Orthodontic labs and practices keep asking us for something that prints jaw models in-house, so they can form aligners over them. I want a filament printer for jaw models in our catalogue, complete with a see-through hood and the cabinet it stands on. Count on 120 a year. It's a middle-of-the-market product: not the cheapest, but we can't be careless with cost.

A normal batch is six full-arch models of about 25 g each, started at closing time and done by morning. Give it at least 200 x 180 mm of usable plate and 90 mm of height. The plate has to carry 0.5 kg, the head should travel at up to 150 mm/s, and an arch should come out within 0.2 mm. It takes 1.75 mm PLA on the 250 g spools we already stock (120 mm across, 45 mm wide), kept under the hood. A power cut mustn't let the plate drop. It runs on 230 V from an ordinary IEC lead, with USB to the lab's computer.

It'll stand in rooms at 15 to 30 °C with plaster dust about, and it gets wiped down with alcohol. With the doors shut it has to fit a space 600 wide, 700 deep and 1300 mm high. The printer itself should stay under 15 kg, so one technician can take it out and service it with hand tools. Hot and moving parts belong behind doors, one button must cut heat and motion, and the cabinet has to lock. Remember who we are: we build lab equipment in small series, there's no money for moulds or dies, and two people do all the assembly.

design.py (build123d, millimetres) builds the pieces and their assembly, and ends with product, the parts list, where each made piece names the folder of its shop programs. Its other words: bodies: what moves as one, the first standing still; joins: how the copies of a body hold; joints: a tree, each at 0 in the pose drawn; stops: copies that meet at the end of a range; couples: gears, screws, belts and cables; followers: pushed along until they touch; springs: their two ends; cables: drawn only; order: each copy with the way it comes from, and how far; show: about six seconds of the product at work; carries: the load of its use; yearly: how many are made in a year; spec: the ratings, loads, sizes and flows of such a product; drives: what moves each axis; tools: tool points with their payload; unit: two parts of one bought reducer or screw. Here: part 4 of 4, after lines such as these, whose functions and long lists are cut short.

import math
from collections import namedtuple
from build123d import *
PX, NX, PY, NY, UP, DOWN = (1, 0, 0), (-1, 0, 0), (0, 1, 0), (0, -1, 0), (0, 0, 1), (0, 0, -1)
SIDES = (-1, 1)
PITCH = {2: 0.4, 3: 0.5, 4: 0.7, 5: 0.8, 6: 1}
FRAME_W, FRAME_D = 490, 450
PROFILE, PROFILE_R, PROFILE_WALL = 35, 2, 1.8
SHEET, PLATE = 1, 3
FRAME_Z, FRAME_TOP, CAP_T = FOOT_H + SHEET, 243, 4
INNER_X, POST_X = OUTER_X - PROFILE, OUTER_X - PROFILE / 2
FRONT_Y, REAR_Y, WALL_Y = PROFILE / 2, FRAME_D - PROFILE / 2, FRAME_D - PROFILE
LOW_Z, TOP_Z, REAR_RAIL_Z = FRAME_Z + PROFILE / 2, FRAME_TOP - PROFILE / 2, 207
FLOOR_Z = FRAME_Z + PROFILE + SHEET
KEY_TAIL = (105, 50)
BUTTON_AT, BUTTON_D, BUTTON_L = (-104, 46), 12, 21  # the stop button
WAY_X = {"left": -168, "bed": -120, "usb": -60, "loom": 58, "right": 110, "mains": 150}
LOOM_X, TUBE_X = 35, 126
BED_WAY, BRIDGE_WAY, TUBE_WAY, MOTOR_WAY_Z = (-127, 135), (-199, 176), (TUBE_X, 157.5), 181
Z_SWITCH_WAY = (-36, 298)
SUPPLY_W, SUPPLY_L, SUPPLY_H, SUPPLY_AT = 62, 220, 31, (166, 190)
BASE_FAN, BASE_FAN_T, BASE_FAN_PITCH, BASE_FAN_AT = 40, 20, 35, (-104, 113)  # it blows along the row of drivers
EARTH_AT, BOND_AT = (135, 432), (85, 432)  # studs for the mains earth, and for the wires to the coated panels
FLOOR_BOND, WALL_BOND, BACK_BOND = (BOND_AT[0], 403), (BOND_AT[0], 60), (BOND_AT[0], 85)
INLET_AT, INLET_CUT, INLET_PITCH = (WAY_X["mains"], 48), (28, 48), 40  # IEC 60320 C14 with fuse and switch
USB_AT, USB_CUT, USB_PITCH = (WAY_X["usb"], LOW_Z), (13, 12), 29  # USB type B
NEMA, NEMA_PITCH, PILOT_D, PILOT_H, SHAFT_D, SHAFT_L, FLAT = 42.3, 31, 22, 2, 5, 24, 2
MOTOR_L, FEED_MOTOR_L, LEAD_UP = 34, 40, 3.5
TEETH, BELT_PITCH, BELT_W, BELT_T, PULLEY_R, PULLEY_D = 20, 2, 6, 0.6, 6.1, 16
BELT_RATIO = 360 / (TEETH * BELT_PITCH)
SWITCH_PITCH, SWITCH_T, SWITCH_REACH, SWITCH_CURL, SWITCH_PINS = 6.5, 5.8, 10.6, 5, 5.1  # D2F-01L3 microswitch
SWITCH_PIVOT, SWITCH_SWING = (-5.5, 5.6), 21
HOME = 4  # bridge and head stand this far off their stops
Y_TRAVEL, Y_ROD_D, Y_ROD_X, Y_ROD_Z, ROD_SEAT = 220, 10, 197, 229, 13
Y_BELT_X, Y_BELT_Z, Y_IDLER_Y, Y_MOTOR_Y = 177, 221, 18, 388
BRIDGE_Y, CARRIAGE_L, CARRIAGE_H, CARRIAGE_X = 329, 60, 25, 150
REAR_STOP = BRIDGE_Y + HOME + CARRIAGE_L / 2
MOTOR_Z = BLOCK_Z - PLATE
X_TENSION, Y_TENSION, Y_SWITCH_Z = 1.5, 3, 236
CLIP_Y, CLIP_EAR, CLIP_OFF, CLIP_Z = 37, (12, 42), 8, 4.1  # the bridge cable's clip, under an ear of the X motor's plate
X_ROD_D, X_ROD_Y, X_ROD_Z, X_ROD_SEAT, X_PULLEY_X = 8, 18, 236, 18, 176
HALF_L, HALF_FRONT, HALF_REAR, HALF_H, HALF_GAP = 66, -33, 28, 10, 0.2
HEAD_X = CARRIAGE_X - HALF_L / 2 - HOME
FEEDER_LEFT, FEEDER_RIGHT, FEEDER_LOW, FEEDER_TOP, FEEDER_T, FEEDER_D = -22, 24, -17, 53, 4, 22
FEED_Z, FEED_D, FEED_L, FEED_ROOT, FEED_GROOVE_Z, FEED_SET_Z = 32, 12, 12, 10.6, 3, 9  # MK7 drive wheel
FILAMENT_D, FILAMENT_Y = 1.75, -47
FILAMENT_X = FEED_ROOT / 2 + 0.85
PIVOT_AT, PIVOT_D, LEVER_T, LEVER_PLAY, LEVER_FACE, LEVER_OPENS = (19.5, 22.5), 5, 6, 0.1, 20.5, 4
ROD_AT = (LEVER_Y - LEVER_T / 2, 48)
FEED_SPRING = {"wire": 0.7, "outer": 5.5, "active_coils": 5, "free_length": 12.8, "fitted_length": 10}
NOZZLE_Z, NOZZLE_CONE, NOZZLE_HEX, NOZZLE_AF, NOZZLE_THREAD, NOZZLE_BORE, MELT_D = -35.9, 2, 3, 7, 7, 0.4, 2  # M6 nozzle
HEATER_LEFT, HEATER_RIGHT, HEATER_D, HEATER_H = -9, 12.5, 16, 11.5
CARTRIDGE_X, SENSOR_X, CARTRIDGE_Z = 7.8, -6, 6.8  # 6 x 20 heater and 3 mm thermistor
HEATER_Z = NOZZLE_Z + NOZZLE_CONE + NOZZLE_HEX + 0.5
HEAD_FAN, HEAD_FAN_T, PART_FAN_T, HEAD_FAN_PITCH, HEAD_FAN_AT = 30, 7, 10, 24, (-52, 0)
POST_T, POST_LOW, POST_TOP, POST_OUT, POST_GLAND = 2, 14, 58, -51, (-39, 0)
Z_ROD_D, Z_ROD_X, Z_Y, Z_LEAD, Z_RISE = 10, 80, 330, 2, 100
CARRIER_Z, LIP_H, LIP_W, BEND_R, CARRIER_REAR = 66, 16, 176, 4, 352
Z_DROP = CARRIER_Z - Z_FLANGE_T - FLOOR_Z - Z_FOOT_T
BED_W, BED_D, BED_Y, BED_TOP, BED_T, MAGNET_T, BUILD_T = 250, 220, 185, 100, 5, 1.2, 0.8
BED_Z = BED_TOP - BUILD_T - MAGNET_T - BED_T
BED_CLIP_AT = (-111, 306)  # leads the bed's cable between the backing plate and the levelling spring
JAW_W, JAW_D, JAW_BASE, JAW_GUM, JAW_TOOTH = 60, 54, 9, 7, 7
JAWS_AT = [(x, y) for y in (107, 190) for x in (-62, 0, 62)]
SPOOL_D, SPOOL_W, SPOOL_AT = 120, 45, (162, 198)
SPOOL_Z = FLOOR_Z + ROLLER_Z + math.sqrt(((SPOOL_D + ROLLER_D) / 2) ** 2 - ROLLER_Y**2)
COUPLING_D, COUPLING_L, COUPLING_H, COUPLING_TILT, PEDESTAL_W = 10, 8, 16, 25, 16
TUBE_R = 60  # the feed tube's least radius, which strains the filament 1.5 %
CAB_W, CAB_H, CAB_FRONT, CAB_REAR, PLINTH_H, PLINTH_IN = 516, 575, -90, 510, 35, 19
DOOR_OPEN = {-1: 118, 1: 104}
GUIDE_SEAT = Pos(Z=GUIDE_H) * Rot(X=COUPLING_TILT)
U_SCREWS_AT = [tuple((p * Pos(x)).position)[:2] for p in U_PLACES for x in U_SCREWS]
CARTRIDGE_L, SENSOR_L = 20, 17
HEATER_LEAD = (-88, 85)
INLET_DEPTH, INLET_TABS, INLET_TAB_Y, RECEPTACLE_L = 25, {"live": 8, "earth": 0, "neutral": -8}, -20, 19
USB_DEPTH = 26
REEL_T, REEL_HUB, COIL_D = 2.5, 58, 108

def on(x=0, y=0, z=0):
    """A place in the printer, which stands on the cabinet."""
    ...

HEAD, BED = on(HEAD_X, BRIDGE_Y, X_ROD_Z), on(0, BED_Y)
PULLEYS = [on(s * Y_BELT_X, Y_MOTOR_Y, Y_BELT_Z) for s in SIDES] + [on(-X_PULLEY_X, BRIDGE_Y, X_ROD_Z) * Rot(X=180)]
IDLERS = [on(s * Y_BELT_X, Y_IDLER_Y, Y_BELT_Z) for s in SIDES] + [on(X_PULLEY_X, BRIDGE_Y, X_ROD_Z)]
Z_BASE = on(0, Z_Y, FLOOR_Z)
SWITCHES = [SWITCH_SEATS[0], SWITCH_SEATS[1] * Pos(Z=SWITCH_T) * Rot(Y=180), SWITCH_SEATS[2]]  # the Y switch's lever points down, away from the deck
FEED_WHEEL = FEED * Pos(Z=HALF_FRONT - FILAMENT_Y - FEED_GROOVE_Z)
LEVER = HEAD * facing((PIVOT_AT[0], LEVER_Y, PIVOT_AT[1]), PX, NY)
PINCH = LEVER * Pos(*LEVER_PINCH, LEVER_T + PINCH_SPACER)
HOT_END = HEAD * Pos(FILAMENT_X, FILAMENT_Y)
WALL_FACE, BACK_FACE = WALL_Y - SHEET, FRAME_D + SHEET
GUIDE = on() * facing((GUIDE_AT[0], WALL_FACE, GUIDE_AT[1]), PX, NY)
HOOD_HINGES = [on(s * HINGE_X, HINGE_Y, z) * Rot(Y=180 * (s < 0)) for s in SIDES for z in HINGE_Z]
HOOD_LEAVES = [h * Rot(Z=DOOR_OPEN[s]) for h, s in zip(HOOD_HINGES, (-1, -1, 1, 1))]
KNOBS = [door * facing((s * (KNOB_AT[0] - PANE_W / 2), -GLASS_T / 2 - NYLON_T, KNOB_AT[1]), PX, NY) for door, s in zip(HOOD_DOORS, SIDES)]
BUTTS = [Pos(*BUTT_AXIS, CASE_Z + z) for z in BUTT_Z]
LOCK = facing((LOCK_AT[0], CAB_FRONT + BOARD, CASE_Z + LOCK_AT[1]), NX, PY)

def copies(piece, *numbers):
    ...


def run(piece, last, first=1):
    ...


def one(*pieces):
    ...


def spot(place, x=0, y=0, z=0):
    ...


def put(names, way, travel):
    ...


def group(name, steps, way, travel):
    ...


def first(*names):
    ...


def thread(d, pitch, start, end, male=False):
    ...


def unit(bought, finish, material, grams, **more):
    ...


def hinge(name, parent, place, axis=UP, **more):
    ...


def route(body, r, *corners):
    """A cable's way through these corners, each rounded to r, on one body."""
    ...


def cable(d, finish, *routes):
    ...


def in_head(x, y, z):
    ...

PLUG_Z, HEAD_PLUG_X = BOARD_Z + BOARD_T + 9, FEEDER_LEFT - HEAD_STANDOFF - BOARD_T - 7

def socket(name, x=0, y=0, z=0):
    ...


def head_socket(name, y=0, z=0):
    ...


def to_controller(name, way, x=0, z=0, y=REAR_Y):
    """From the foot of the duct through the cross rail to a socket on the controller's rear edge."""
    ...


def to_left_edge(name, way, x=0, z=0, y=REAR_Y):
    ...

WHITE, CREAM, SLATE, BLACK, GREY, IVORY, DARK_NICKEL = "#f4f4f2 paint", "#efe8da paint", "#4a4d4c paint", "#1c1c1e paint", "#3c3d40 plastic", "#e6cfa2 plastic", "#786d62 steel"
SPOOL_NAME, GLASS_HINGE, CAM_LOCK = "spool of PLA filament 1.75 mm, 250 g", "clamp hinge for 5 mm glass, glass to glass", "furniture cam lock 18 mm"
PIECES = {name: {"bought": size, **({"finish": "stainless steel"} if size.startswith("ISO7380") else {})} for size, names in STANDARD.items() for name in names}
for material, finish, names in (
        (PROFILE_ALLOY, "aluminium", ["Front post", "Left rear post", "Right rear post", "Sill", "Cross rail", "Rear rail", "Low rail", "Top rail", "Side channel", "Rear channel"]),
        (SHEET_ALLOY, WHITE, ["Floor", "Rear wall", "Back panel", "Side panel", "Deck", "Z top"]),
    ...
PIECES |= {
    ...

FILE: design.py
    "Heater cartridge": unit("cartridge heater 6 x 20, 24 V 40 W", "stainless steel", "stainless steel", 4),
    "Thermistor": unit("NTC thermistor 100 k in a 3 mm sleeve", "copper", "copper", 1),
    "Filament": unit("PLA filament 1.75 mm", IVORY, "PLA", 0.3),
    "Bed heater": unit("self-adhesive silicone heating mat 196 x 170, 24 V 120 W, with 100 k thermistor and 125 C thermal fuse", "#b5482a rubber", "silicone", 85),
    "Magnetic foil": unit("self-adhesive magnet sheet 250 x 220 x 1.2, with two notches", "black plastic", "ferrite magnet", 235),
    "Reel": unit(SPOOL_NAME, "clear", "PC", 85, prop=True), "Filament coil": unit(SPOOL_NAME, IVORY, "PLA", 250, prop=True),
    "Side pane": unit("toughened glass 5 mm, 558 x 548, edges polished", "clear", "glass", 3820), "Rear pane": unit("toughened glass 5 mm, 510 x 548, with a notch, edges polished", "clear", "glass", 3150),
    "Top pane": unit("toughened glass 5 mm, 510 x 563, edges polished", "clear", "glass", 3590), "Door pane": unit("toughened glass 5 mm, 249 x 551, with a 6 mm hole", "clear", "glass", 1710),
    "Side strip": unit("silicone glazing U-strip 7 x 8.5 for 5 mm glass, 558 long", "clear", "silicone", 19), "Rear strip": unit("silicone glazing U-strip 7 x 8.5 for 5 mm glass, 495 long", "clear", "silicone", 17),
    "Hood hinge": unit(GLASS_HINGE, DARK_NICKEL, "zinc", 70), "Hood hinge leaf": unit(GLASS_HINGE, DARK_NICKEL, "zinc", 30),
    "Knob": unit("knob for glass doors, 12 mm, M4", DARK_NICKEL, "brass", 9, threads=[thread(4, PITCH[4], (0, 0, 0), (0, 0, 10))]),
    "Knob rose": unit("rose screw for glass doors, 20 mm, M4", DARK_NICKEL, "brass", 27, threads=[thread(4, PITCH[4], (0, 0, 0), (0, 0, -13), True)]),
    "Door stop": unit("magnetic door stop 8 x 8 x 6 on a 4 mm peg, holds 10 N", "#77736c steel", "neodymium magnet", 3.5),
    "Magnetic catch": unit("bore-in magnetic catch 9 x 12, holds 20 N", "white plastic", "neodymium magnet", 4), "Catch plate": unit("counter plate 14 x 1.6 for a magnetic catch", "zinc steel", "steel", 1.7),
    "Pin leaf": unit("lift-off butt hinge 60 mm, pin leaf", "nickel", "steel", 20), "Socket leaf": unit("lift-off butt hinge 60 mm, socket leaf", "nickel", "steel", 18),
    "Lock": unit(CAM_LOCK, "nickel", "zinc", 35), "Lock plug": unit(CAM_LOCK, "#4b4640 steel", "brass", 35)}

BODIES = {
    "frame": one("Bottom plate"),
    "bridge": [*run("Y carriage", 2), *run("Y bushing", 2), *run("Y bushing screw", 2), *run("Plate screw", 12, 5), *run("Plate washer", 12, 5), *run("X rod", 2), *run("X rod screw", 4), *run("Belt grip", 2), *run("Grip screw", 2), *run("Motor screw", 12, 9),
               *run("Switch screw", 2), "Motor-3", "Idler bearing-3", "Cable clip-3", "Clip screw-3",
               *one("X motor plate", "X idler plate", "Idler spacer", "X idler screw", "X idler nut", "X belt", "Home switch")],
    "head": [*run("Carriage half", 2), *run("X bushing", 4), *run("Carriage screw", 4), *run("Carriage nut", 4), *run("Insert", 4), *run("Feeder screw", 8), *run("Heater screw", 2), *run("Housing screw", 2),
             *run("Head fan screw", 4), *run("Part fan screw", 2), *run("Cable post screw", 2), *run("Head standoff", 2), *run("Board screw", 8, 7), "Belt grip-3", "Gland-2", "Gland nut-2",
             *one("Feeder body", "Feed motor", "Pivot bush", "Pivot screw", "Tension rod", "Feeder spring", "Thumb nut", "Inlet coupling", "Finned tube", "Hot end screw", "Liner", "Heat break", "Throat nut", "Heater block",
                  "Nozzle", "Heater cartridge", "Thermistor", "Heater boot", "Filament", "Head housing", "Head fan", "Part fan", "Cable post", "Head board")],
    "bed": [*run("Z bushing", 2), *run("Flange screw", 8), *run("Backing plate", 2), *run("Lead nut screw", 4), *run("Levelling stud", 4), *run("Bed spring", 4), *run("Levelling knob", 4),
            *run("Bed pin", 2), *run("Jaw model", len(JAWS_AT)), "Cable clip-2", "Clip screw-2", *one("Bed carrier", "Striker", "Striker nut", "Lead nut", "Bed plate", "Bed heater", "Magnetic foil", "Build sheet")],
    **{f"{name} pulley": [f"{piece}-{k}" for piece in ("Motor rotor", "Pulley", "Pulley screw")] for k, name in enumerate(("left y", "right y", "x"), 1)},
    **{f"{name} idler": [f"Idler-{k}"] for k, name in enumerate(("left y", "right y", "x"), 1)},
    **{f"{axis} switch": [f"Switch lever-{k}"] for k, axis in enumerate("xyz", 1)},
    "z screw": one("Lead screw"), "feed": one("Feed rotor", "Feed wheel", "Feed wheel screw"),
    "idler lever": one("Idler lever", "Pinch spacer", "Pinch inner ring", "Pinch screw"), "pinch roller": one("Pinch outer ring"),
    **{f"{name} door": [f"Door pane-{k}", f"Knob-{k}", f"Knob rose-{k}", f"Door strike-{k}", *copies("Knob washer", k, k + 2), *run("Hood hinge leaf", 2 * k, 2 * k - 1)] for k, name in ((1, "left"), (2, "right"))},
    "cabinet door": [*one("Cabinet door", "Lock", "Catch plate", "Catch screw"), *run("Socket leaf", 2), *run("Wood screw", 10, 5)], "lock": one("Lock plug")}

POST_COPIES = run("Front post", 2) + one("Left rear post", "Right rear post")
CHANNELS, STRIPS, PANES = (run(f"Side {piece}", 2) + one(f"Rear {piece}") for piece in ("channel", "strip", "pane"))
JOINS = [
    *[[c, "Floor-1", "press"] for c in [*run("Clinch nut", 6), "Grommet-5", "Earth stud-3"]], *[[c, "Rear wall-1", "press"] for c in [*run("Clinch nut", 8, 7), *run("Grommet", 4), "Earth stud-4"]],
    ["Cord grip-1", "Rear wall-1", "snap"], ["Grommet-6", "Deck-1", "press"], ["Earth stud-5", "Back panel-1", "press"],
    *[[f"Block dowel-{k}", f"Top rail-{(k + 1) // 2}", "press"] for k in range(1, 5)], *[[c, "Bed plate-1", "press"] for c in run("Bed pin", 2)],
    *[[c, "Controller-1", "solder"] for c in run("Stepper driver", 5)], *[[c, "Mains inlet-1", "press"] for c in run("Receptacle", 3)],
    *[[c, "Cross rail-1", "press"] for c in run("Cable bush", 6)], *[[c, "Rear rail-1", "press"] for c in run("Cable bush", 8, 7)], ["Guide coupling-1", "Guide arm-1", "press"],
    *[[c, "Bottom plate-1", "press"] for c in run("Standoff", 6) + run("Earth stud", 2)], *[[c, "Cable post-1", "press"] for c in run("Head standoff", 2)],
    *[[c, p, "press"] for c, p in zip(run("Post cap", 4), POST_COPIES)], ["Key strip-1", "Floor-1", "glue"], ["Fan filter-1", "Bottom plate-1", "glue"],
    *[[c, h, "press"] for c, h in zip(run("Insert", 4), copies("Carriage half", 1, 1, 2, 2))],  # knurled, and melted in
    ["Heater boot-1", "Heater block-1", "press"],
    ["Filament-1", "Nozzle-1", "rests"],  # the strand runs on from the spool, pinched on the feed wheel, and melts here
    *[[c, "Bed plate-1", "press"] for c in run("Levelling stud", 4)], ["Bed heater-1", "Bed plate-1", "glue"], ["Magnetic foil-1", "Bed plate-1", "glue"], ["Build sheet-1", "Magnetic foil-1", "magnet"],
    *[[c, "Build sheet-1", "rests"] for c in run("Jaw model", len(JAWS_AT))],  # they stick by their first layer while the bed is warm
    *[[f"Roller inner ring-{k}", f"Spool roller-{(k + 1) // 2}", "press"] for k in range(1, 5)], *[[c, "Spool stand-1", "rests"] for c in run("Roller outer ring", 4)],
    *[["Reel-1", c, "rests"] for c in run("Spool roller", 2)],  # the filament's pull turns reel and rollers
    *[[a, b, "glue"] for a in one("Hinge side", "Lock side", "Cabinet back") for b in one("Cabinet bottom", "Cabinet top")], *[["Cabinet back-1", b, "glue"] for b in one("Hinge side", "Lock side")],
    *[[c, "Cabinet top-1", "rests"] for c in run("Foot", 4)], *[[c, "Cabinet top-1", "glue"] for c in run("Door stop", 2)], ["Magnetic catch-1", "Lock side-1", "glue"],
    *[[a, b, "glue"] for a, b in zip(STRIPS + PANES, CHANNELS + STRIPS)],  # with glazing silicone; for service the doors are unclamped and the printer is drawn out in front
    *[[a, b, "glue"] for a in run("Side pane", 2) for b in one("Rear pane", "Top pane")], ["Rear pane-1", "Top pane-1", "glue"],
    *[[f"{leaf}-{k}", f"{glass}-{(k + 1) // 2}", "clamp"] for leaf, glass in (("Hood hinge", "Side pane"), ("Hood hinge leaf", "Door pane")) for k in range(1, 5)]]


def motor_steps(k, *plate):
    return [first(f"Motor-{k}", f"Motor rotor-{k}"), *plate, put(run("Motor screw", 4 * k, 4 * k - 3), UP, 12)]


def pulley_steps(k):
    return [put([f"Pulley-{k}"], UP, 30), put([f"Pulley screw-{k}"], PX, 15)]


def plate_steps(last, start):
    return [put(run("Plate washer", last, start), DOWN, 6), put(run("Plate screw", last, start), DOWN, 14)]


def earth_steps(numbers, way):
    """The stud is pressed in from the far face."""
    return [put(copies("Earth stud", *numbers), -Vector(way), 20), put(copies("Earth washer", *numbers), way, 15), put(copies("Earth nut", *numbers), way, 15)]


def switch_steps(k, way):
    return [put([f"Home switch-{k}", f"Switch lever-{k}"], way, 15), put(run("Switch screw", 2 * k, 2 * k - 1), way, 15)]


def carriage_steps(k):
    return [first(f"Y carriage-{k}"), put([f"Y bushing-{k}"], NY, 65), put([f"Y bushing screw-{k}"], UP, 10), put([f"Belt grip-{k}"], DOWN, 15),
            put([f"Grip screw-{k}"], PX if k < 2 else NX, 20)]


def roller_steps(k):
    return [first(f"Spool roller-{k}"), *[put([f"Roller inner ring-{n}", f"Roller outer ring-{n}"], way, 10) for n, way in ((2 * k - 1, NX), (2 * k, PX))]]


def door_steps(k):
    out = tuple(Vector(spot(KNOBS[k - 1], z=1)) - Vector(spot(KNOBS[k - 1])))
    edge = tuple(Vector(spot(HOOD_LEAVES[2 * k - 1], x=1)) - Vector(spot(HOOD_LEAVES[2 * k - 1])))
    back = tuple(-v for v in out)
    return [first(f"Door pane-{k}"), put([f"Knob washer-{k}"], out, 10), put([f"Knob-{k}"], out, 10), put([f"Knob washer-{k + 2}"], back, 10), put([f"Door strike-{k}"], back, 10),
            put([f"Knob rose-{k}"], back, 20), *[put([f"Hood hinge-{n}", f"Hood hinge leaf-{n}"], edge, 45) for n in (2 * k - 1, 2 * k)]]


# Medium threadlocker goes on the set screws and on the screws of motors, idlers, bridge and lift; none on the hot end or near printed pieces.
# Each belt is set to 12 N a run, which keeps the motor shafts under their 28 N of side load.
MOUTH_WAY = (0, -math.cos(math.radians(COUPLING_TILT)), -math.sin(math.radians(COUPLING_TILT)))
BASE_STEPS = [
    first("Bottom plate-1"), put(run("Standoff", 6), DOWN, 20), *earth_steps((1, 2), UP),
    put(run("Low rail", 2), UP, 50), put(one("Sill", "Cross rail"), UP, 50), put(run("Panel screw", 10), DOWN, 12),
    put(POST_COPIES, UP, 60), put(run("Foot", 4), DOWN, 12), put(run("Foot screw", 4), DOWN, 20), put(one("Rear rail"), UP, 70),
    put(run("Frame screw", 3), NX, 60), put(run("Frame screw", 6, 4), PX, 60), put(run("Frame screw", 8, 7), PY, 60), put(run("Cable bush", 6), PY, 40), put(run("Cable bush", 8, 7), UP, 40),
    *group("controller", [first("Controller-1"), *[put([f"Stepper driver-{k}", f"Driver heat sink-{k}"], UP, 12) for k in range(1, 6)]], UP, 250),
    put(one("Supply", "Base fan"), UP, 250), put(run("Supply screw", 4) + run("Base fan screw", 2), DOWN, 30), put(run("Board screw", 6) + run("Base fan nut", 2), UP, 12), put(one("Fan filter"), DOWN, 12),
    *group("floor", [first("Floor-1"), put(run("Clinch nut", 6), DOWN, 8), *earth_steps((3,), DOWN), put(["Grommet-5"], UP, 8), put(one("Key strip"), UP, 8),
                     put(one("Stop button", "Stop cap"), UP, 25), put(one("Stop nut"), DOWN, 24)], UP, 220), put(run("Panel screw", 16, 11), UP, 12),
    put(one("Hatch"), UP, 220), put(run("Panel screw", 20, 17), UP, 12),
    {"group": "rear wall", "steps": [first("Rear wall-1"), put(run("Clinch nut", 8, 7), PY, 8), *earth_steps((4,), PY), put(run("Grommet", 4), NY, 8), put(one("Cord grip"), NY, 14),
                                     put(one("Guide arm"), NY, 12), put(run("Guide screw", 2), NY, 16), put(one("Guide coupling"), MOUTH_WAY, 14)]},
    {"put": ["@rear wall"], "path": [[0, -14, 0], [0, 0, 220]]}, put(run("Panel screw", 24, 21), NY, 12),
    put(one("Spool stand"), UP, 220), put(run("Stand screw", 2), UP, 14)]
LIFT_STEPS = [
    first("Z foot-1"), put(one("Z motor", "Lead screw", "Lead nut"), DOWN, 190), put(run("Z motor screw", 4), UP, 18), put(run("Z rod", 2), UP, 15), put(["Z rod screw-1"], NX, 12), put(["Z rod screw-2"], PX, 12),
    *switch_steps(3, NY),
    *group("carrier", [first("Bed carrier-1"), put(run("Z bushing", 2), DOWN, 60), put(run("Backing plate", 2), UP, 50), put(run("Flange screw", 8), DOWN, 18),
                       put(one("Striker"), UP, 14), put(one("Striker nut"), UP, 8), put(["Cable clip-2"], UP, 12), put(["Clip screw-2"], UP, 12), put(run("Bed spring", 4), UP, 20),
                       *group("bed", [first("Bed plate-1"), put(run("Levelling stud", 4), UP, 45), put(run("Bed pin", 2), UP, 8), put(one("Bed heater"), DOWN, 45), put(one("Magnetic foil"), UP, 10)], UP, 50),
                       put(run("Levelling knob", 4), DOWN, 15)], UP, 170),
    put(run("Lead nut screw", 4), UP, 12)]
# The belts are endless: each goes on while its channel is open, its idler has no axle yet and one plate is still loose, so that it needn't be prised over a flange.
# The right carriage is clamped to the X rods only when the blocks sit on their dowels and are bolted, so that the frame sets the span.
BRIDGE_STEPS = [
    first("Carriage half-1"), put(run("Insert", 2), NY, 8), put(run("X bushing", 4), UP, 15), put(run("X rod", 2), NX, 330),
    *group("left carriage", [*carriage_steps(1), *switch_steps(1, NY)], NX, 30), *group("right carriage", carriage_steps(2), PX, 30),
    put(["X rod screw-2"], NY, 14), put(["X rod screw-1"], PY, 14), put(run("Y rod", 2), NY, 320),
    put(one("Left front block", "Right front block"), NY, 25), put(one("Left rear block", "Right rear block"), PY, 25), put(run("Y rod screw", 4), UP, 14), *switch_steps(2, PX),
    *[put([f"Idler-{k}", f"Idler bearing-{k}"], DOWN, 15) for k in (1, 2)],
    *[step for k, name in ((1, "left"), (2, "right")) for step in group(f"{name} y motor", motor_steps(k, put([f"Y motor plate-{k}"], UP, 35)) + pulley_steps(k), DOWN, 35)],
    {"put": run("Y belt", 2), "in_place": "wound"}, put(run("Y idler screw", 2), DOWN, 22), *plate_steps(4, 1),
    *group("x motor", motor_steps(3, put(one("X motor plate"), UP, 35)), DOWN, 35), *plate_steps(8, 5), *pulley_steps(3), put(one("X idler plate"), DOWN, 12),
    put(one("Idler spacer"), UP, 30), put(["Idler-3", "Idler bearing-3"], UP, 15), {"put": one("X belt"), "in_place": "wound"}, put(one("X idler screw"), UP, 35), put(one("X idler nut"), DOWN, 8), *plate_steps(12, 9),
    put(["Belt grip-3"], UP, 10), *group("upper half", [first("Carriage half-2"), put(run("Insert", 4, 3), NY, 8)], UP, 20), put(run("Carriage nut", 4), DOWN, 10), put(run("Carriage screw", 4), UP, 24)]
HEAD_STEPS = [
    first("Feeder body-1"), *group("feed motor", [first("Feed motor-1", "Feed rotor-1"), put(one("Feed wheel"), NY, 20), put(one("Feed wheel screw"), PX, 10)], PY, 30), put(run("Feeder screw", 4), NY, 26),
    *group("lever", [first("Idler lever-1"), put(one("Pinch spacer"), NY, 6), put(one("Pinch inner ring", "Pinch outer ring"), NY, 8), put(one("Pinch screw"), NY, 15)], NY, 25),
    put(one("Pivot bush"), NY, 20), put(one("Pivot screw"), NY, 22), put(one("Tension rod"), PX, 25), put(one("Feeder spring"), PX, 20), put(one("Thumb nut"), PX, 10), put(one("Inlet coupling"), UP, 10),
    *group("cable post", [first("Cable post-1"), put(run("Head standoff", 2), PX, 10), put(["Gland-2"], UP, 14), put(["Gland nut-2"], DOWN, 10), put(one("Head board"), NX, 30), put(run("Board screw", 8, 7), NX, 25)], NX, 15),
    put(run("Cable post screw", 2), NX, 14)]
HOT_END_STEPS = [
    first("Heater block-1"), put(one("Heater cartridge", "Thermistor"), PY, 22), put(run("Heater screw", 2), DOWN, 10), put(one("Heat break"), UP, 10), put(one("Nozzle"), DOWN, 12),
    put(one("Throat nut"), UP, 15), *group("cold end", [first("Finned tube-1"), put(one("Liner"), DOWN, 30)], UP, 14), put(one("Heater boot"), DOWN, 18)]
PRINTER_STEPS = [
    *BASE_STEPS, *group("lift", LIFT_STEPS, UP, 250), put(run("Z foot screw", 2), UP, 22), put(one("Z top"), UP, 55), put(run("Z top screw", 2), UP, 16), put(run("Z top screw", 5, 3), NY, 16),
    put(run("Top rail", 2), UP, 45), put(run("Frame screw", 10, 9), PY, 60), put(run("Block dowel", 2), PX, 10), put(run("Block dowel", 4, 3), NX, 10),
    *group("bridge", BRIDGE_STEPS, UP, 80), put(run("Block bolt", 4), NX, 55), put(run("Block bolt", 8, 5), PX, 55), put(["X rod screw-3"], NY, 14), put(["X rod screw-4"], PY, 14),
    put(copies("Cable clip", 1, 3), DOWN, 35), put(copies("Clip screw", 1, 3), DOWN, 35),
    *group("head", HEAD_STEPS, UP, 60), put(run("Feeder screw", 8, 5), NY, 26), *group("hot end", HOT_END_STEPS, DOWN, 45), put(one("Hot end screw"), NY, 10),
    *group("housing", [first("Head housing-1"), put(one("Part fan"), NX, 10), put(one("Head fan"), PX, 10), put(run("Part fan screw", 2), NX, 20), put(run("Head fan screw", 4), PX, 18)], NY, 40),
    put(run("Housing screw", 2), NY, 40),
    *group("deck", [first("Deck-1"), put(["Gland-1", "Grommet-6"], UP, 14), put(["Gland nut-1"], DOWN, 10)], UP, 100), put(run("Panel screw", 46, 41), UP, 12), put(run("Post cap", 4), UP, 15),
    put(["Side panel-1"], NX, 12), put(["Side panel-2"], PX, 12), put(run("Panel screw", 34, 29), NX, 12), put(run("Panel screw", 40, 35), PX, 12),
    *group("back", [first("Back panel-1"), *earth_steps((5,), NY), put(one("Mains inlet"), PY, 40), put(run("Inlet screw", 2), PY, 16), put(run("Inlet nut", 2), NY, 35),
                    put(run("Receptacle", 3), NY, 10), put(one("USB socket"), NY, 12), put(run("USB screw", 2), PY, 12)], PY, 50),
    put(run("Panel screw", 28, 25), PY, 12),
    put(one("Build sheet"), NY, 320), put(run("Jaw model", 3), UP, 160), put(run("Jaw model", 6, 4), UP, 160),
    *group("front roller", roller_steps(1), UP, 20), *group("rear roller", roller_steps(2), UP, 20), {"put": one("Reel", "Filament coil"), "path": [[0, 0, 20], [0, -270, 0]]},
    put(one("Filament"), UP, 110)]  # it is pushed through the feed tube until the wheel takes it
ORDER = [
    first("Cabinet bottom-1"), put(run("Plinth front", 2), DOWN, 20), put(run("Plinth side", 2), DOWN, 40), put(run("Plinth screw", 8), UP, 48),
    put(one("Hinge side", "Lock side"), UP, 20), put(one("Cabinet back"), PY, 20), put(one("Cabinet top"), UP, 20), put(run("Pin leaf", 2), NY, 10), put(run("Wood screw", 4), NY, 22),
    put(one("Magnetic catch"), NY, 16),
    {"group": "cabinet door", "steps": [first("Cabinet door-1"), put(run("Socket leaf", 2), PY, 10), put(one("Lock", "Lock plug"), PY, 25), put(one("Catch plate"), PY, 8),
                                        put(run("Wood screw", 10, 5) + one("Catch screw"), PY, 22)]},
    {"put": ["@cabinet door"], "turn": {"at": spot(BUTTS[0]), "axis": list(UP), "angle": -100}, "from": list(UP), "travel": 25},
    put(CHANNELS[:2], UP, 12), put(CHANNELS[2:], UP, 12), put(run("Channel screw", len(U_SCREWS_AT)), UP, 24), put(STRIPS, UP, 12),
    *group("hood", [first("Rear pane-1"), put(["Side pane-1"], NX, 20), put(["Side pane-2"], PX, 20), put(one("Top pane"), UP, 20)], UP, 20),
    *group("printer", PRINTER_STEPS, NY, 560), put(run("Door stop", 2), UP, 14),
    *group("left door", door_steps(1), NY, 45), *group("right door", door_steps(2), NY, 45)]

# Supply rails and what hangs on them:
#   230 V 1.3 A: mains inlet (T2.5 A fuse, two-pole switch) to the supply, by three insulated receptacles.
#     Earth goes to its own stud in the bare bottom plate, and on to the supply; a second stud has a wire each to floor, rear wall and back panel.
#   24 V 14.6 A: supply to the controller's terminal; 8.6 A drawn at most.
#     Through relay K1, which drops when the stop button at the front opens its coil, when the microcontroller finds a heater running away, or when its watchdog resets it:
#       7.5 A fuse: bed heater 5 A, by MOSFET Q1 and the bed cable, which has the thermistor's pair too.
#       3 A fuse: nozzle heater 1.7 A, by Q2, loom and head board.
#       4 A fuse and an inrush thermistor: motors, 1.2 A a phase, one A4988 module each, with a heat sink in the base fan's stream: X by the bridge cable (6 x 0.25 mm2), with its home switch;
#         left Y, right Y and Z by their own leads; feed by the loom and head board.
#     Ahead of the relay, so that the hot end is cooled after a stop, on a 0.5 A resettable fuse: part fan (Q3, loom), sink fan (Q4, loom), base fan, relay coil (Q5), 5 V converter.
#   5 V 0.5 A: for the microcontroller, USB bridge, drivers' logic, three home switches, two thermistors, five keys, status light and buzzer; 3.3 V for the card that holds the jobs.
#   The motors run open loop: no encoders, no brakes.
LEAD_Z, DUCT_Y = MOTOR_Z - MOTOR_L + LEAD_UP, REAR_Y
SUPPLY_IN, SUPPLY_OUT, TERMINAL_Z = SUPPLY_AT[1] + SUPPLY_L / 2, SUPPLY_AT[1] - SUPPLY_L / 2, FRAME_Z + 17
TAB_Y, TAB_Z = BACK_FACE - INLET_DEPTH - RECEPTACLE_L, INLET_AT[1] + INLET_TAB_Y
ROLL_X, ROLL_Z = -POST_X - CLIP_OFF, FRAME_TOP - PROFILE - CLIP_Z  # the bridge cable's fixed leg, under the left rail
LEG_X, LEG_Y, LEG_Z = -Y_BELT_X + CLIP_OFF, BRIDGE_Y - CLIP_Y, MOTOR_Z - CLIP_Z  # its leg on the bridge
ROLL_END = LEG_Y - Y_TRAVEL / 2  # its loop rolls half as far as the bridge, and takes up that leg over the whole travel
MOUTH = Vector(spot(GUIDE * GUIDE_SEAT, z=COUPLING_H)) - Vector(0, 0, CAB_H)
TAKE_OFF = Vector(SPOOL_AT[0] - 8, SPOOL_AT[1], SPOOL_Z) + Vector(0, -MOUTH_WAY[2], MOUTH_WAY[1]) * (COIL_D / 2 + 1)
ARCH_Z = 415  # the feed tube stands straight up to here, which lets it reach the front left corner
LOOM_TOP, NOZZLE_AT = FRAME_TOP + SHEET + 23, in_head(FILAMENT_X, FILAMENT_Y, 0)[:2]
LOOP = [(56, 440, 325), (79, 460, 374), (83, 461, 390)]  # the loom rises from the deck, and reaches the front left corner
LEAD_OUT = (FILAMENT_Y - HEATER_D / 2 + CARTRIDGE_L, HEATER_Z + CARTRIDGE_Z)


def twin(d, colours, body, *corners, starts=((), ())):
    """Two single cores side by side, each from its own terminal."""
    return [cable(d, colour, route(body, 3.5 * d, *start, *[tuple(Vector(c) + Vector(0.4, 0.4, 0.4) * e * d) for c in corners])) for e, colour, start in zip(SIDES, colours, starts)]


def terminal(k, e, beyond=0, above=0):
    """The tip of a home switch's common or normally closed pin."""
    return tuple((SWITCHES[k] * Pos(e * SWITCH_PINS, -5 - beyond, SWITCH_T / 2 + above)).position - Vector(0, 0, CAB_H))


def bridge_core(x, z, colour, *corners):
    """One core of the bridge cable, from the end of its sheath."""
    return cable(1.3, colour, route("bridge", 4, (LEG_X + x, LEG_Y + 6, LEG_Z + z), (LEG_X + x, LEG_Y + 11.5, LEG_Z + z), *corners))


def on_loop(body, angle):
    """A point of the bridge cable's half circle, so many degrees on from its fixed leg."""
    half = Vector(LEG_X - ROLL_X, 0, LEG_Z - ROLL_Z) / 2
    ahead, a = Vector(NY) * half.length, math.radians(angle)
    at = Vector(ROLL_X, ROLL_END, ROLL_Z + CAB_H) + half * (1 - math.cos(a)) + ahead * math.sin(a)
    return [body, [round(v, 2) for v in at], [round(v, 3) for v in (half * math.sin(a) + ahead * math.cos(a)).normalized()]]


def bond(*corners):
    return cable(2.4, GREEN_YELLOW, route("frame", 8, *corners))


RED_BLACK, GREEN_YELLOW, BED_LEAD = ("red plastic", "black plastic"), "#9fbf2a plastic", (BED_CLIP_AT[0] + CLIP_OFF, CARRIER_Z + PLATE + CLIP_Z)
LUG_Z, BOND_X = FRAME_Z + 2, BOND_AT[0]
CABLES = [
    *[cable(2.4, colour, route("frame", 8, (INLET_AT[0] - INLET_TABS[name], TAB_Y, TAB_Z), (INLET_AT[0] - INLET_TABS[name], 403, TAB_Z), (WAY_X["mains"] + x, 394, TAB_Z),
                               (WAY_X["mains"] + x, 340, TAB_Z), (SUPPLY_AT[0] + screw_x, 320, TERMINAL_Z), (SUPPLY_AT[0] + screw_x, SUPPLY_IN, TERMINAL_Z)))
      for name, colour, x, screw_x in (("live", "brown plastic", -4.5, 0), ("neutral", "blue plastic", 4.5, 10))],
    bond((INLET_AT[0], TAB_Y, TAB_Z), (INLET_AT[0], 397, TAB_Z), (INLET_AT[0], 397, LUG_Z), (INLET_AT[0], 418, LUG_Z), (EARTH_AT[0] + 3.5, EARTH_AT[1] - 2.3, LUG_Z)),

    bond((EARTH_AT[0], EARTH_AT[1] - 4, LUG_Z), (EARTH_AT[0], 416, LUG_Z), (WAY_X["mains"] - 4, 402, LOW_Z - 4), (WAY_X["mains"] - 4, 340, LOW_Z - 4), (SUPPLY_AT[0] - 10, 320, TERMINAL_Z),
         (SUPPLY_AT[0] - 10, SUPPLY_IN, TERMINAL_Z)),
    bond((BOND_X, BOND_AT[1] - 4, LUG_Z), (BOND_X, 418, LUG_Z), (BOND_X, 418, FLOOR_Z - SHEET - 2), (BOND_X, FLOOR_BOND[1] + 4, FLOOR_Z - SHEET - 2)),
    *[bond((BOND_X + 4 * s, BOND_AT[1], LUG_Z), (BOND_X + 14 * s, BOND_AT[1], LUG_Z), (BOND_X + 14 * s, BOND_AT[1], 26), (BOND_X + 14 * s, y, 44), (BOND_X + 14 * s, y, z), (BOND_X + 4 * s, y, z))
      for s, y, z in ((1, WALL_Y + 2, WALL_BOND[1]), (-1, FRAME_D - 2, BACK_BOND[1]))],
    *[cable(3, colour, route("frame", 10, (SUPPLY_AT[0] + 8 * e, SUPPLY_OUT, TERMINAL_Z), (SUPPLY_AT[0] + 8 * e, 50 - 4 * e, TERMINAL_Z), (112 - 4 * e, 50 - 4 * e, TERMINAL_Z),
                             socket("supply", 39 - 4 * e, 2.5 * e, -4), socket("supply", 4, 2.5 * e, -4))) for e, colour in zip((1, -1), RED_BLACK)],
    *[cable(3.5, "black rubber", route("frame", 13, (s * Y_BELT_X, Y_MOTOR_Y + NEMA / 2 + 2.5, LEAD_Z), (s * Y_BELT_X, DUCT_Y, LEAD_Z), (s * Y_BELT_X, DUCT_Y, 150), (WAY_X[side] + x, DUCT_Y, 95),
                                       *to_controller(f"y {side}", side, x, 3))) for s, side, x in ((-1, "left", 4), (1, "right", 0))],
    cable(3.5, "black rubber", route("frame", 13, (0, Z_Y - NEMA / 2 - 2.5, FLOOR_Z - MOTOR_L + LEAD_UP), (0, 270, FLOOR_Z - MOTOR_L + LEAD_UP), socket("z motor", y=50), socket("z motor"))),
    *twin(1.2, RED_BLACK, "frame", (-147, REAR_STOP + 9, Y_SWITCH_Z), (-147, 400, Y_SWITCH_Z - 8), (-147, 400, MOTOR_WAY_Z - 4.5), (-Y_BELT_X, 400, MOTOR_WAY_Z - 4.5), (-Y_BELT_X, 424, MOTOR_WAY_Z - 4.5),
          (-Y_BELT_X, 424, 150), (WAY_X["left"] - 5, 424, 95), *to_left_edge("y home", "left", -5, 2, 424), starts=[[terminal(1, -e, -1.5, -0.4)] for e in SIDES]),
    *twin(1.2, RED_BLACK, "frame", (Z_SWITCH_WAY[0] + 1, Z_SWITCH_WAY[1], FLOOR_Z + 5), (Z_SWITCH_WAY[0] + 1, Z_SWITCH_WAY[1], 16), socket("z home", -58, 100, -9), socket("z home", -58), socket("z home"),
          starts=[[terminal(2, e, -2, 0.4), terminal(2, e, -3, 7 - e)] for e in SIDES]),
    *twin(1.2, RED_BLACK, "frame", *[(BASE_FAN_AT[0], BASE_FAN_AT[1] - 16, FRAME_Z + BASE_FAN_T + z) for z in (0, 8)], socket("fan", z=11), socket("fan")),
    *twin(1.2, RED_BLACK, "frame", (BUTTON_AT[0] + 12, BUTTON_AT[1], 15), (BUTTON_AT[0] + 18, BUTTON_AT[1], 35), socket("stop", z=10), socket("stop"),
          starts=[[(BUTTON_AT[0], BUTTON_AT[1] + 2.5 * e, z) for z in (FLOOR_Z - BUTTON_L, 15)] for e in SIDES]),
    cable(3.5, "black rubber", route("frame", 13, (USB_AT[0], FRAME_D - USB_DEPTH, LOW_Z), (USB_AT[0], 300, LOW_Z), socket("usb", -70, 120, 12), socket("usb", -70, 0, 4), socket("usb"))),
    cable(0.5, "light grey plastic", route("frame", 4, (*KEY_TAIL, FLOOR_Z), (*KEY_TAIL, 35), socket("keys", 0, 0, 10), socket("keys"))),
    # The bridge's cable is a round high-flex one, which rolls in a flat loop of 33 radius along the side panel; it is marked for its two clips, 258 apart.
    cable(6, "light grey plastic", route("frame", 19, socket("bridge"), socket("bridge", y=50), (WAY_X["left"], 290, LOW_Z - 4), (WAY_X["left"], DUCT_Y + 8, LOW_Z - 4), (WAY_X["left"], DUCT_Y + 8, 60),
                                         (BRIDGE_WAY[0], DUCT_Y + 8, 140), (BRIDGE_WAY[0], DUCT_Y + 8, BRIDGE_WAY[1]), (BRIDGE_WAY[0], 400, BRIDGE_WAY[1]), (ROLL_X, 340, ROLL_Z), (ROLL_X, ROLL_END, ROLL_Z)),
          [on_loop("frame", 45), on_loop("bridge", 135)], route("bridge", 19, (LEG_X, ROLL_END, LEG_Z), (LEG_X, LEG_Y + 6, LEG_Z))),
    *[bridge_core(x, -0.7, "light grey plastic", (LEG_X + x, LEG_Y + 11.5, 200), (-X_PULLEY_X + x, LEG_Y + 6, 192), (-X_PULLEY_X + x, LEG_Y + 6, LEAD_Z), (-X_PULLEY_X + x, BRIDGE_Y - NEMA / 2 - 2.5, LEAD_Z))
      for x in (-2.1, -0.7, 0.7, 2.1)],
    *[bridge_core(0.7 * e, 1, colour, (LEG_X + 10 + e, LEG_Y + 11.5, LEG_Z + e), (LEG_X + 10 + e, LEG_Y - 2, LEG_Z + e), (LEG_X + 1.5, LEG_Y - 1 + e, 220), terminal(0, e, 5), terminal(0, e)) for e, colour in zip(SIDES, RED_BLACK)],
    cable(6, "black rubber", route("frame", 19, socket("bed", 0, 4, -3), socket("bed", 0, 70, 8), (WAY_X["bed"], 265, LOW_Z + 8), (WAY_X["bed"], 320, LOW_Z), (WAY_X["bed"], DUCT_Y + 8, LOW_Z),
                                   (BED_WAY[0], DUCT_Y + 8, BED_WAY[1]), (BED_WAY[0], 382, BED_WAY[1]), (-123, 362, 164), (-123, 350, 164)),
          route("bed", 19, (-121, 328, 105), (BED_LEAD[0], 331, BED_LEAD[1]), (BED_LEAD[0], BED_CLIP_AT[1] - 12, BED_LEAD[1]), (HEATER_LEAD[0], BED_Y + HEATER_LEAD[1], BED_Z - 5))),
    *twin(1, 2 * ["light grey plastic"], "frame", socket("bed", 0, 10, -2), socket("bed", 0, 10, 9), socket("bed sensor", z=9), socket("bed sensor")),  # the bed cable's thermistor pair
    cable(9, "black rubber", route("frame", 28, socket("loom", z=2), socket("loom", 0, 60, 2), (WAY_X["loom"], 290, LOW_Z), (WAY_X["loom"], DUCT_Y, LOW_Z), (WAY_X["loom"], DUCT_Y, 80),
                                   (LOOM_X, DUCT_Y, 150), (LOOM_X, DUCT_Y, LOOM_TOP + 12), *LOOP),
          route("head", 28, in_head(POST_GLAND[0] + 7, -27, 154), in_head(POST_GLAND[0] + 4, -27, 134), in_head(*POST_GLAND, POST_TOP + 35), in_head(*POST_GLAND, 45))),
    # The PTFE feed tube makes one bend from its mouth, stands up through the rear rail, and arches into the head.
    cable(4, "clear", route("frame", TUBE_R, MOUTH, MOUTH + Vector(MOUTH_WAY) * (DUCT_Y - MOUTH.Y) / MOUTH_WAY[1], (TUBE_X, DUCT_Y, ARCH_Z)),
          route("head", TUBE_R, (*NOZZLE_AT, ARCH_Z), in_head(FILAMENT_X, FILAMENT_Y, FEEDER_TOP + 2))),
    cable(FILAMENT_D, IVORY, route("frame", TUBE_R, TAKE_OFF, TAKE_OFF - Vector(MOUTH_WAY) * 30, MOUTH + Vector(MOUTH_WAY) * 15, MOUTH)),
    cable(2.6, "black rubber", route("head", 8, in_head(0, HALF_FRONT + FEED_MOTOR_L - LEAD_UP, FEED_Z + NEMA / 2 + 2.5), in_head(0, 3.5, 65), in_head(-16, 20, 62), in_head(HEAD_PLUG_X - 5, 22, 52),
                                     in_head(HEAD_PLUG_X - 5, 14, 32), head_socket("motor"))),
    *[core for name, d, x, y, u in (("heater", 1.6, CARTRIDGE_X, LEAD_OUT[0], -25), ("sensor", 1, SENSOR_X, LEAD_OUT[0] - 1, -29))
      for core in twin(d, 2 * ["grey glass fibre"], "head", in_head(FILAMENT_X + x, y, LEAD_OUT[1]), in_head(FILAMENT_X + x, y + 7, LEAD_OUT[1]), in_head(u, -35, LEAD_OUT[1] + 2), in_head(u, -35, 14 + d),
                       in_head(HEAD_PLUG_X, -20, 15 + d), head_socket(name))],
    *twin(1, RED_BLACK, "head", in_head(-26, -44, HEAD_FAN / 2), in_head(-27, -44, 21), in_head(HEAD_PLUG_X - 2, -30, 24), head_socket("part fan")),
    *twin(1, RED_BLACK, "head", in_head(26, -42, HEAD_FAN / 2), in_head(26.5, -42, 20), in_head(26.5, 14, 16), in_head(-14, 32, 13), in_head(HEAD_PLUG_X - 2, 32, 14), head_socket("sink fan"))]


def over(jaw, x, y):
    """The moves that bring the nozzle over this point of a model."""
    return {"x": round(JAWS_AT[jaw][0] + x - NOZZLE_AT[0], 1), "y": round(JAWS_AT[jaw][1] + y - NOZZLE_AT[1], 1)}


LAST_LAYER = Z_RISE - JAW_BASE - JAW_GUM - JAW_TOOTH - 0.3
ARCH = [(-22, 46), (-19, 26), (-9, 10), (9, 10), (19, 26), (22, 46)]
HOLDING = round(0.26 / (TEETH * BELT_PITCH / math.tau) * 1000)  # newtons in a belt

product = {
    "name": "Dental model printer",
    "yearly": 120,
    "pieces": PIECES,
    "bodies": BODIES,
    "joins": JOINS,
    "joints": [
        {"name": "y", "type": "slide", "on": "frame", "moves": "bridge", "at": spot(on(-Y_ROD_X, BRIDGE_Y, Y_ROD_Z)), "axis": list(PY), "range": [HOME - Y_TRAVEL, HOME]},
        {"name": "x", "type": "slide", "on": "bridge", "moves": "head", "at": spot(HEAD, y=-X_ROD_Y), "axis": list(PX), "range": [-2 * HEAD_X - HOME, HOME]},
        {"name": "z", "type": "slide", "on": "frame", "moves": "bed", "at": spot(on(-Z_ROD_X, Z_Y, CARRIER_Z)), "axis": list(UP), "range": [-Z_DROP, Z_RISE]},
        hinge("feed", "head", FEED_WHEEL, PY), hinge("z screw", "frame", Z_BASE),
        *[hinge(f"{name} {part}", parent, places[k]) for k, (name, parent) in enumerate((("left y", "frame"), ("right y", "frame"), ("x", "bridge"))) for part, places in (("pulley", PULLEYS), ("idler", IDLERS))],
        hinge("idler lever", "head", LEVER, PY, range=[0, LEVER_OPENS]), hinge("pinch roller", "idler lever", PINCH, PY),  # the running filament turns the roller
        *[hinge(f"{axis} switch", parent, p * Pos(*SWITCH_PIVOT, SWITCH_T / 2), way, range=[0, SWITCH_SWING]) for axis, parent, p, way in zip("xyz", ("bridge", "frame", "frame"), SWITCHES, (PY, PX, PY))],
        hinge("left door", "frame", HOOD_HINGES[0], DOWN, range=[-DOOR_OPEN[-1], 170 - DOOR_OPEN[-1]], holds_by="hand"),
        hinge("right door", "frame", HOOD_HINGES[2], UP, range=[-DOOR_OPEN[1], 170 - DOOR_OPEN[1]], holds_by="hand"),
        hinge("cabinet door", "frame", BUTTS[0], DOWN, range=[0, 193], holds_by="hand", lifts_off=True),
        hinge("lock", "cabinet door", LOCK, NY, range=[0, 90], holds_by=one("Lock", "Lock plug"))],
    "stops": [
        {"joint": "y", "at": HOME, "between": ["Y carriage-1", "Left rear block-1"]}, {"joint": "y", "at": HOME - Y_TRAVEL, "between": ["Y carriage-1", "Left front block-1"]},
        {"joint": "x", "at": HOME, "between": ["Carriage half-1", "Y carriage-2"]}, {"joint": "x", "at": -2 * HEAD_X - HOME, "between": ["Carriage half-1", "Y carriage-1"]},
        {"joint": "z", "at": -Z_DROP, "between": ["Z bushing-1", "Z foot-1"]}, {"joint": "z", "at": Z_RISE, "between": ["Z bushing-1", "Z top-1"]},
        {"joint": "idler lever", "at": 0, "between": ["Pinch outer ring-1", "Filament-1"]},
        *[{"joint": f"{name} door", "at": -DOOR_OPEN[s], "between": [f"Door strike-{k}", f"Door stop-{k}"]} for k, s, name in ((1, -1, "left"), (2, 1, "right"))],
        {"joint": "cabinet door", "at": 0, "between": ["Catch plate-1", "Magnetic catch-1"]}],
    "couples": [
        *[{"follows": f"{name} pulley", "drive": axis, "ratio": way * BELT_RATIO, "between": [f"Pulley-{k}", f"Belt grip-{k}"], "belt": belt_name}
          for k, name, axis, way, belt_name in ((1, "left y", "y", 1, "Y belt-1"), (2, "right y", "y", -1, "Y belt-2"), (3, "x", "x", 1, "X belt-1"))],
        *[{"follows": f"{name} idler", "drive": f"{name} pulley", "between": [f"Idler-{k}", f"Pulley-{k}"], "belt": belt_name}
          for k, name, belt_name in ((1, "left y", "Y belt-1"), (2, "right y", "Y belt-2"), (3, "x", "X belt-1"))],
        {"follows": "z screw", "drive": "z", "ratio": -360 / Z_LEAD, "between": ["Lead screw-1", "Lead nut-1"], "unit": True}],
    "drives": [
        {"joint": "y", "by": ["Motor-1", "Motor rotor-1"], "rated": 1.4 * HOLDING, "peak": 2 * HOLDING, "speed": 150, "brake": False},  # Motor-2, its twin at the right, gives half of this
        {"joint": "x", "by": ["Motor-3", "Motor rotor-3"], "rated": 0.7 * HOLDING, "peak": HOLDING, "speed": 150, "brake": False},
        {"joint": "z", "by": ["Z motor-1", "Lead screw-1"], "rated": 170, "peak": 250, "speed": 8, "brake": False},
        {"joint": "feed", "by": ["Feed motor-1", "Feed rotor-1"], "rated": 0.28, "peak": 0.4, "speed": 325, "brake": False}],
    "tools": [{"on": "Nozzle-1", "at": spot(HOT_END, z=NOZZLE_Z), "payload_kg": 0}, {"on": "Build sheet-1", "at": spot(BED, z=BED_TOP), "payload_kg": 0.5}],
    "followers": [{"joint": f"{axis} switch", "between": [f"Switch lever-{k}", *cams], "toward": -1}  # each switch's own spring returns its lever
                  for k, (axis, cams) in enumerate((("x", run("Carriage half", 2)), ("y", ["Y carriage-1"]), ("z", one("Striker"))), 1)],
    "springs": [{"copy": "Feeder spring-1", "from": ["idler lever", spot(HEAD, LEVER_FACE, *ROD_AT)], "to": ["head", spot(HEAD, LEVER_FACE + FEED_SPRING["fitted_length"], *ROD_AT)]}],
    "cables": CABLES,
    "order": ORDER,
    "show": [{"move": {"z": LAST_LAYER, **over(0, *ARCH[0])}, "seconds": 1.5},
             *[{"move": {**over(0, *p), "feed": 70 * k}, "seconds": 0.3, "steady": True} for k, p in enumerate(ARCH[1:], 1)],
             {"move": {**over(2, *ARCH[0]), "feed": 330}, "seconds": 0.7},
             *[{"move": {**over(2, *p), "feed": 350 + 70 * k}, "seconds": 0.3, "steady": True} for k, p in enumerate(ARCH[1:], 1)],
             {"move": {"x": 0, "y": 0, "z": 0}, "seconds": 1.5}],
    "carries": [{"on": ["Build sheet-1"], "newtons": 5}],
    "spec": {"grams": 14700 + 41000,
             "volts": 230, "watts": 230, "hot": {"Heater cartridge-1": 220, "Bed heater-1": 60}}}
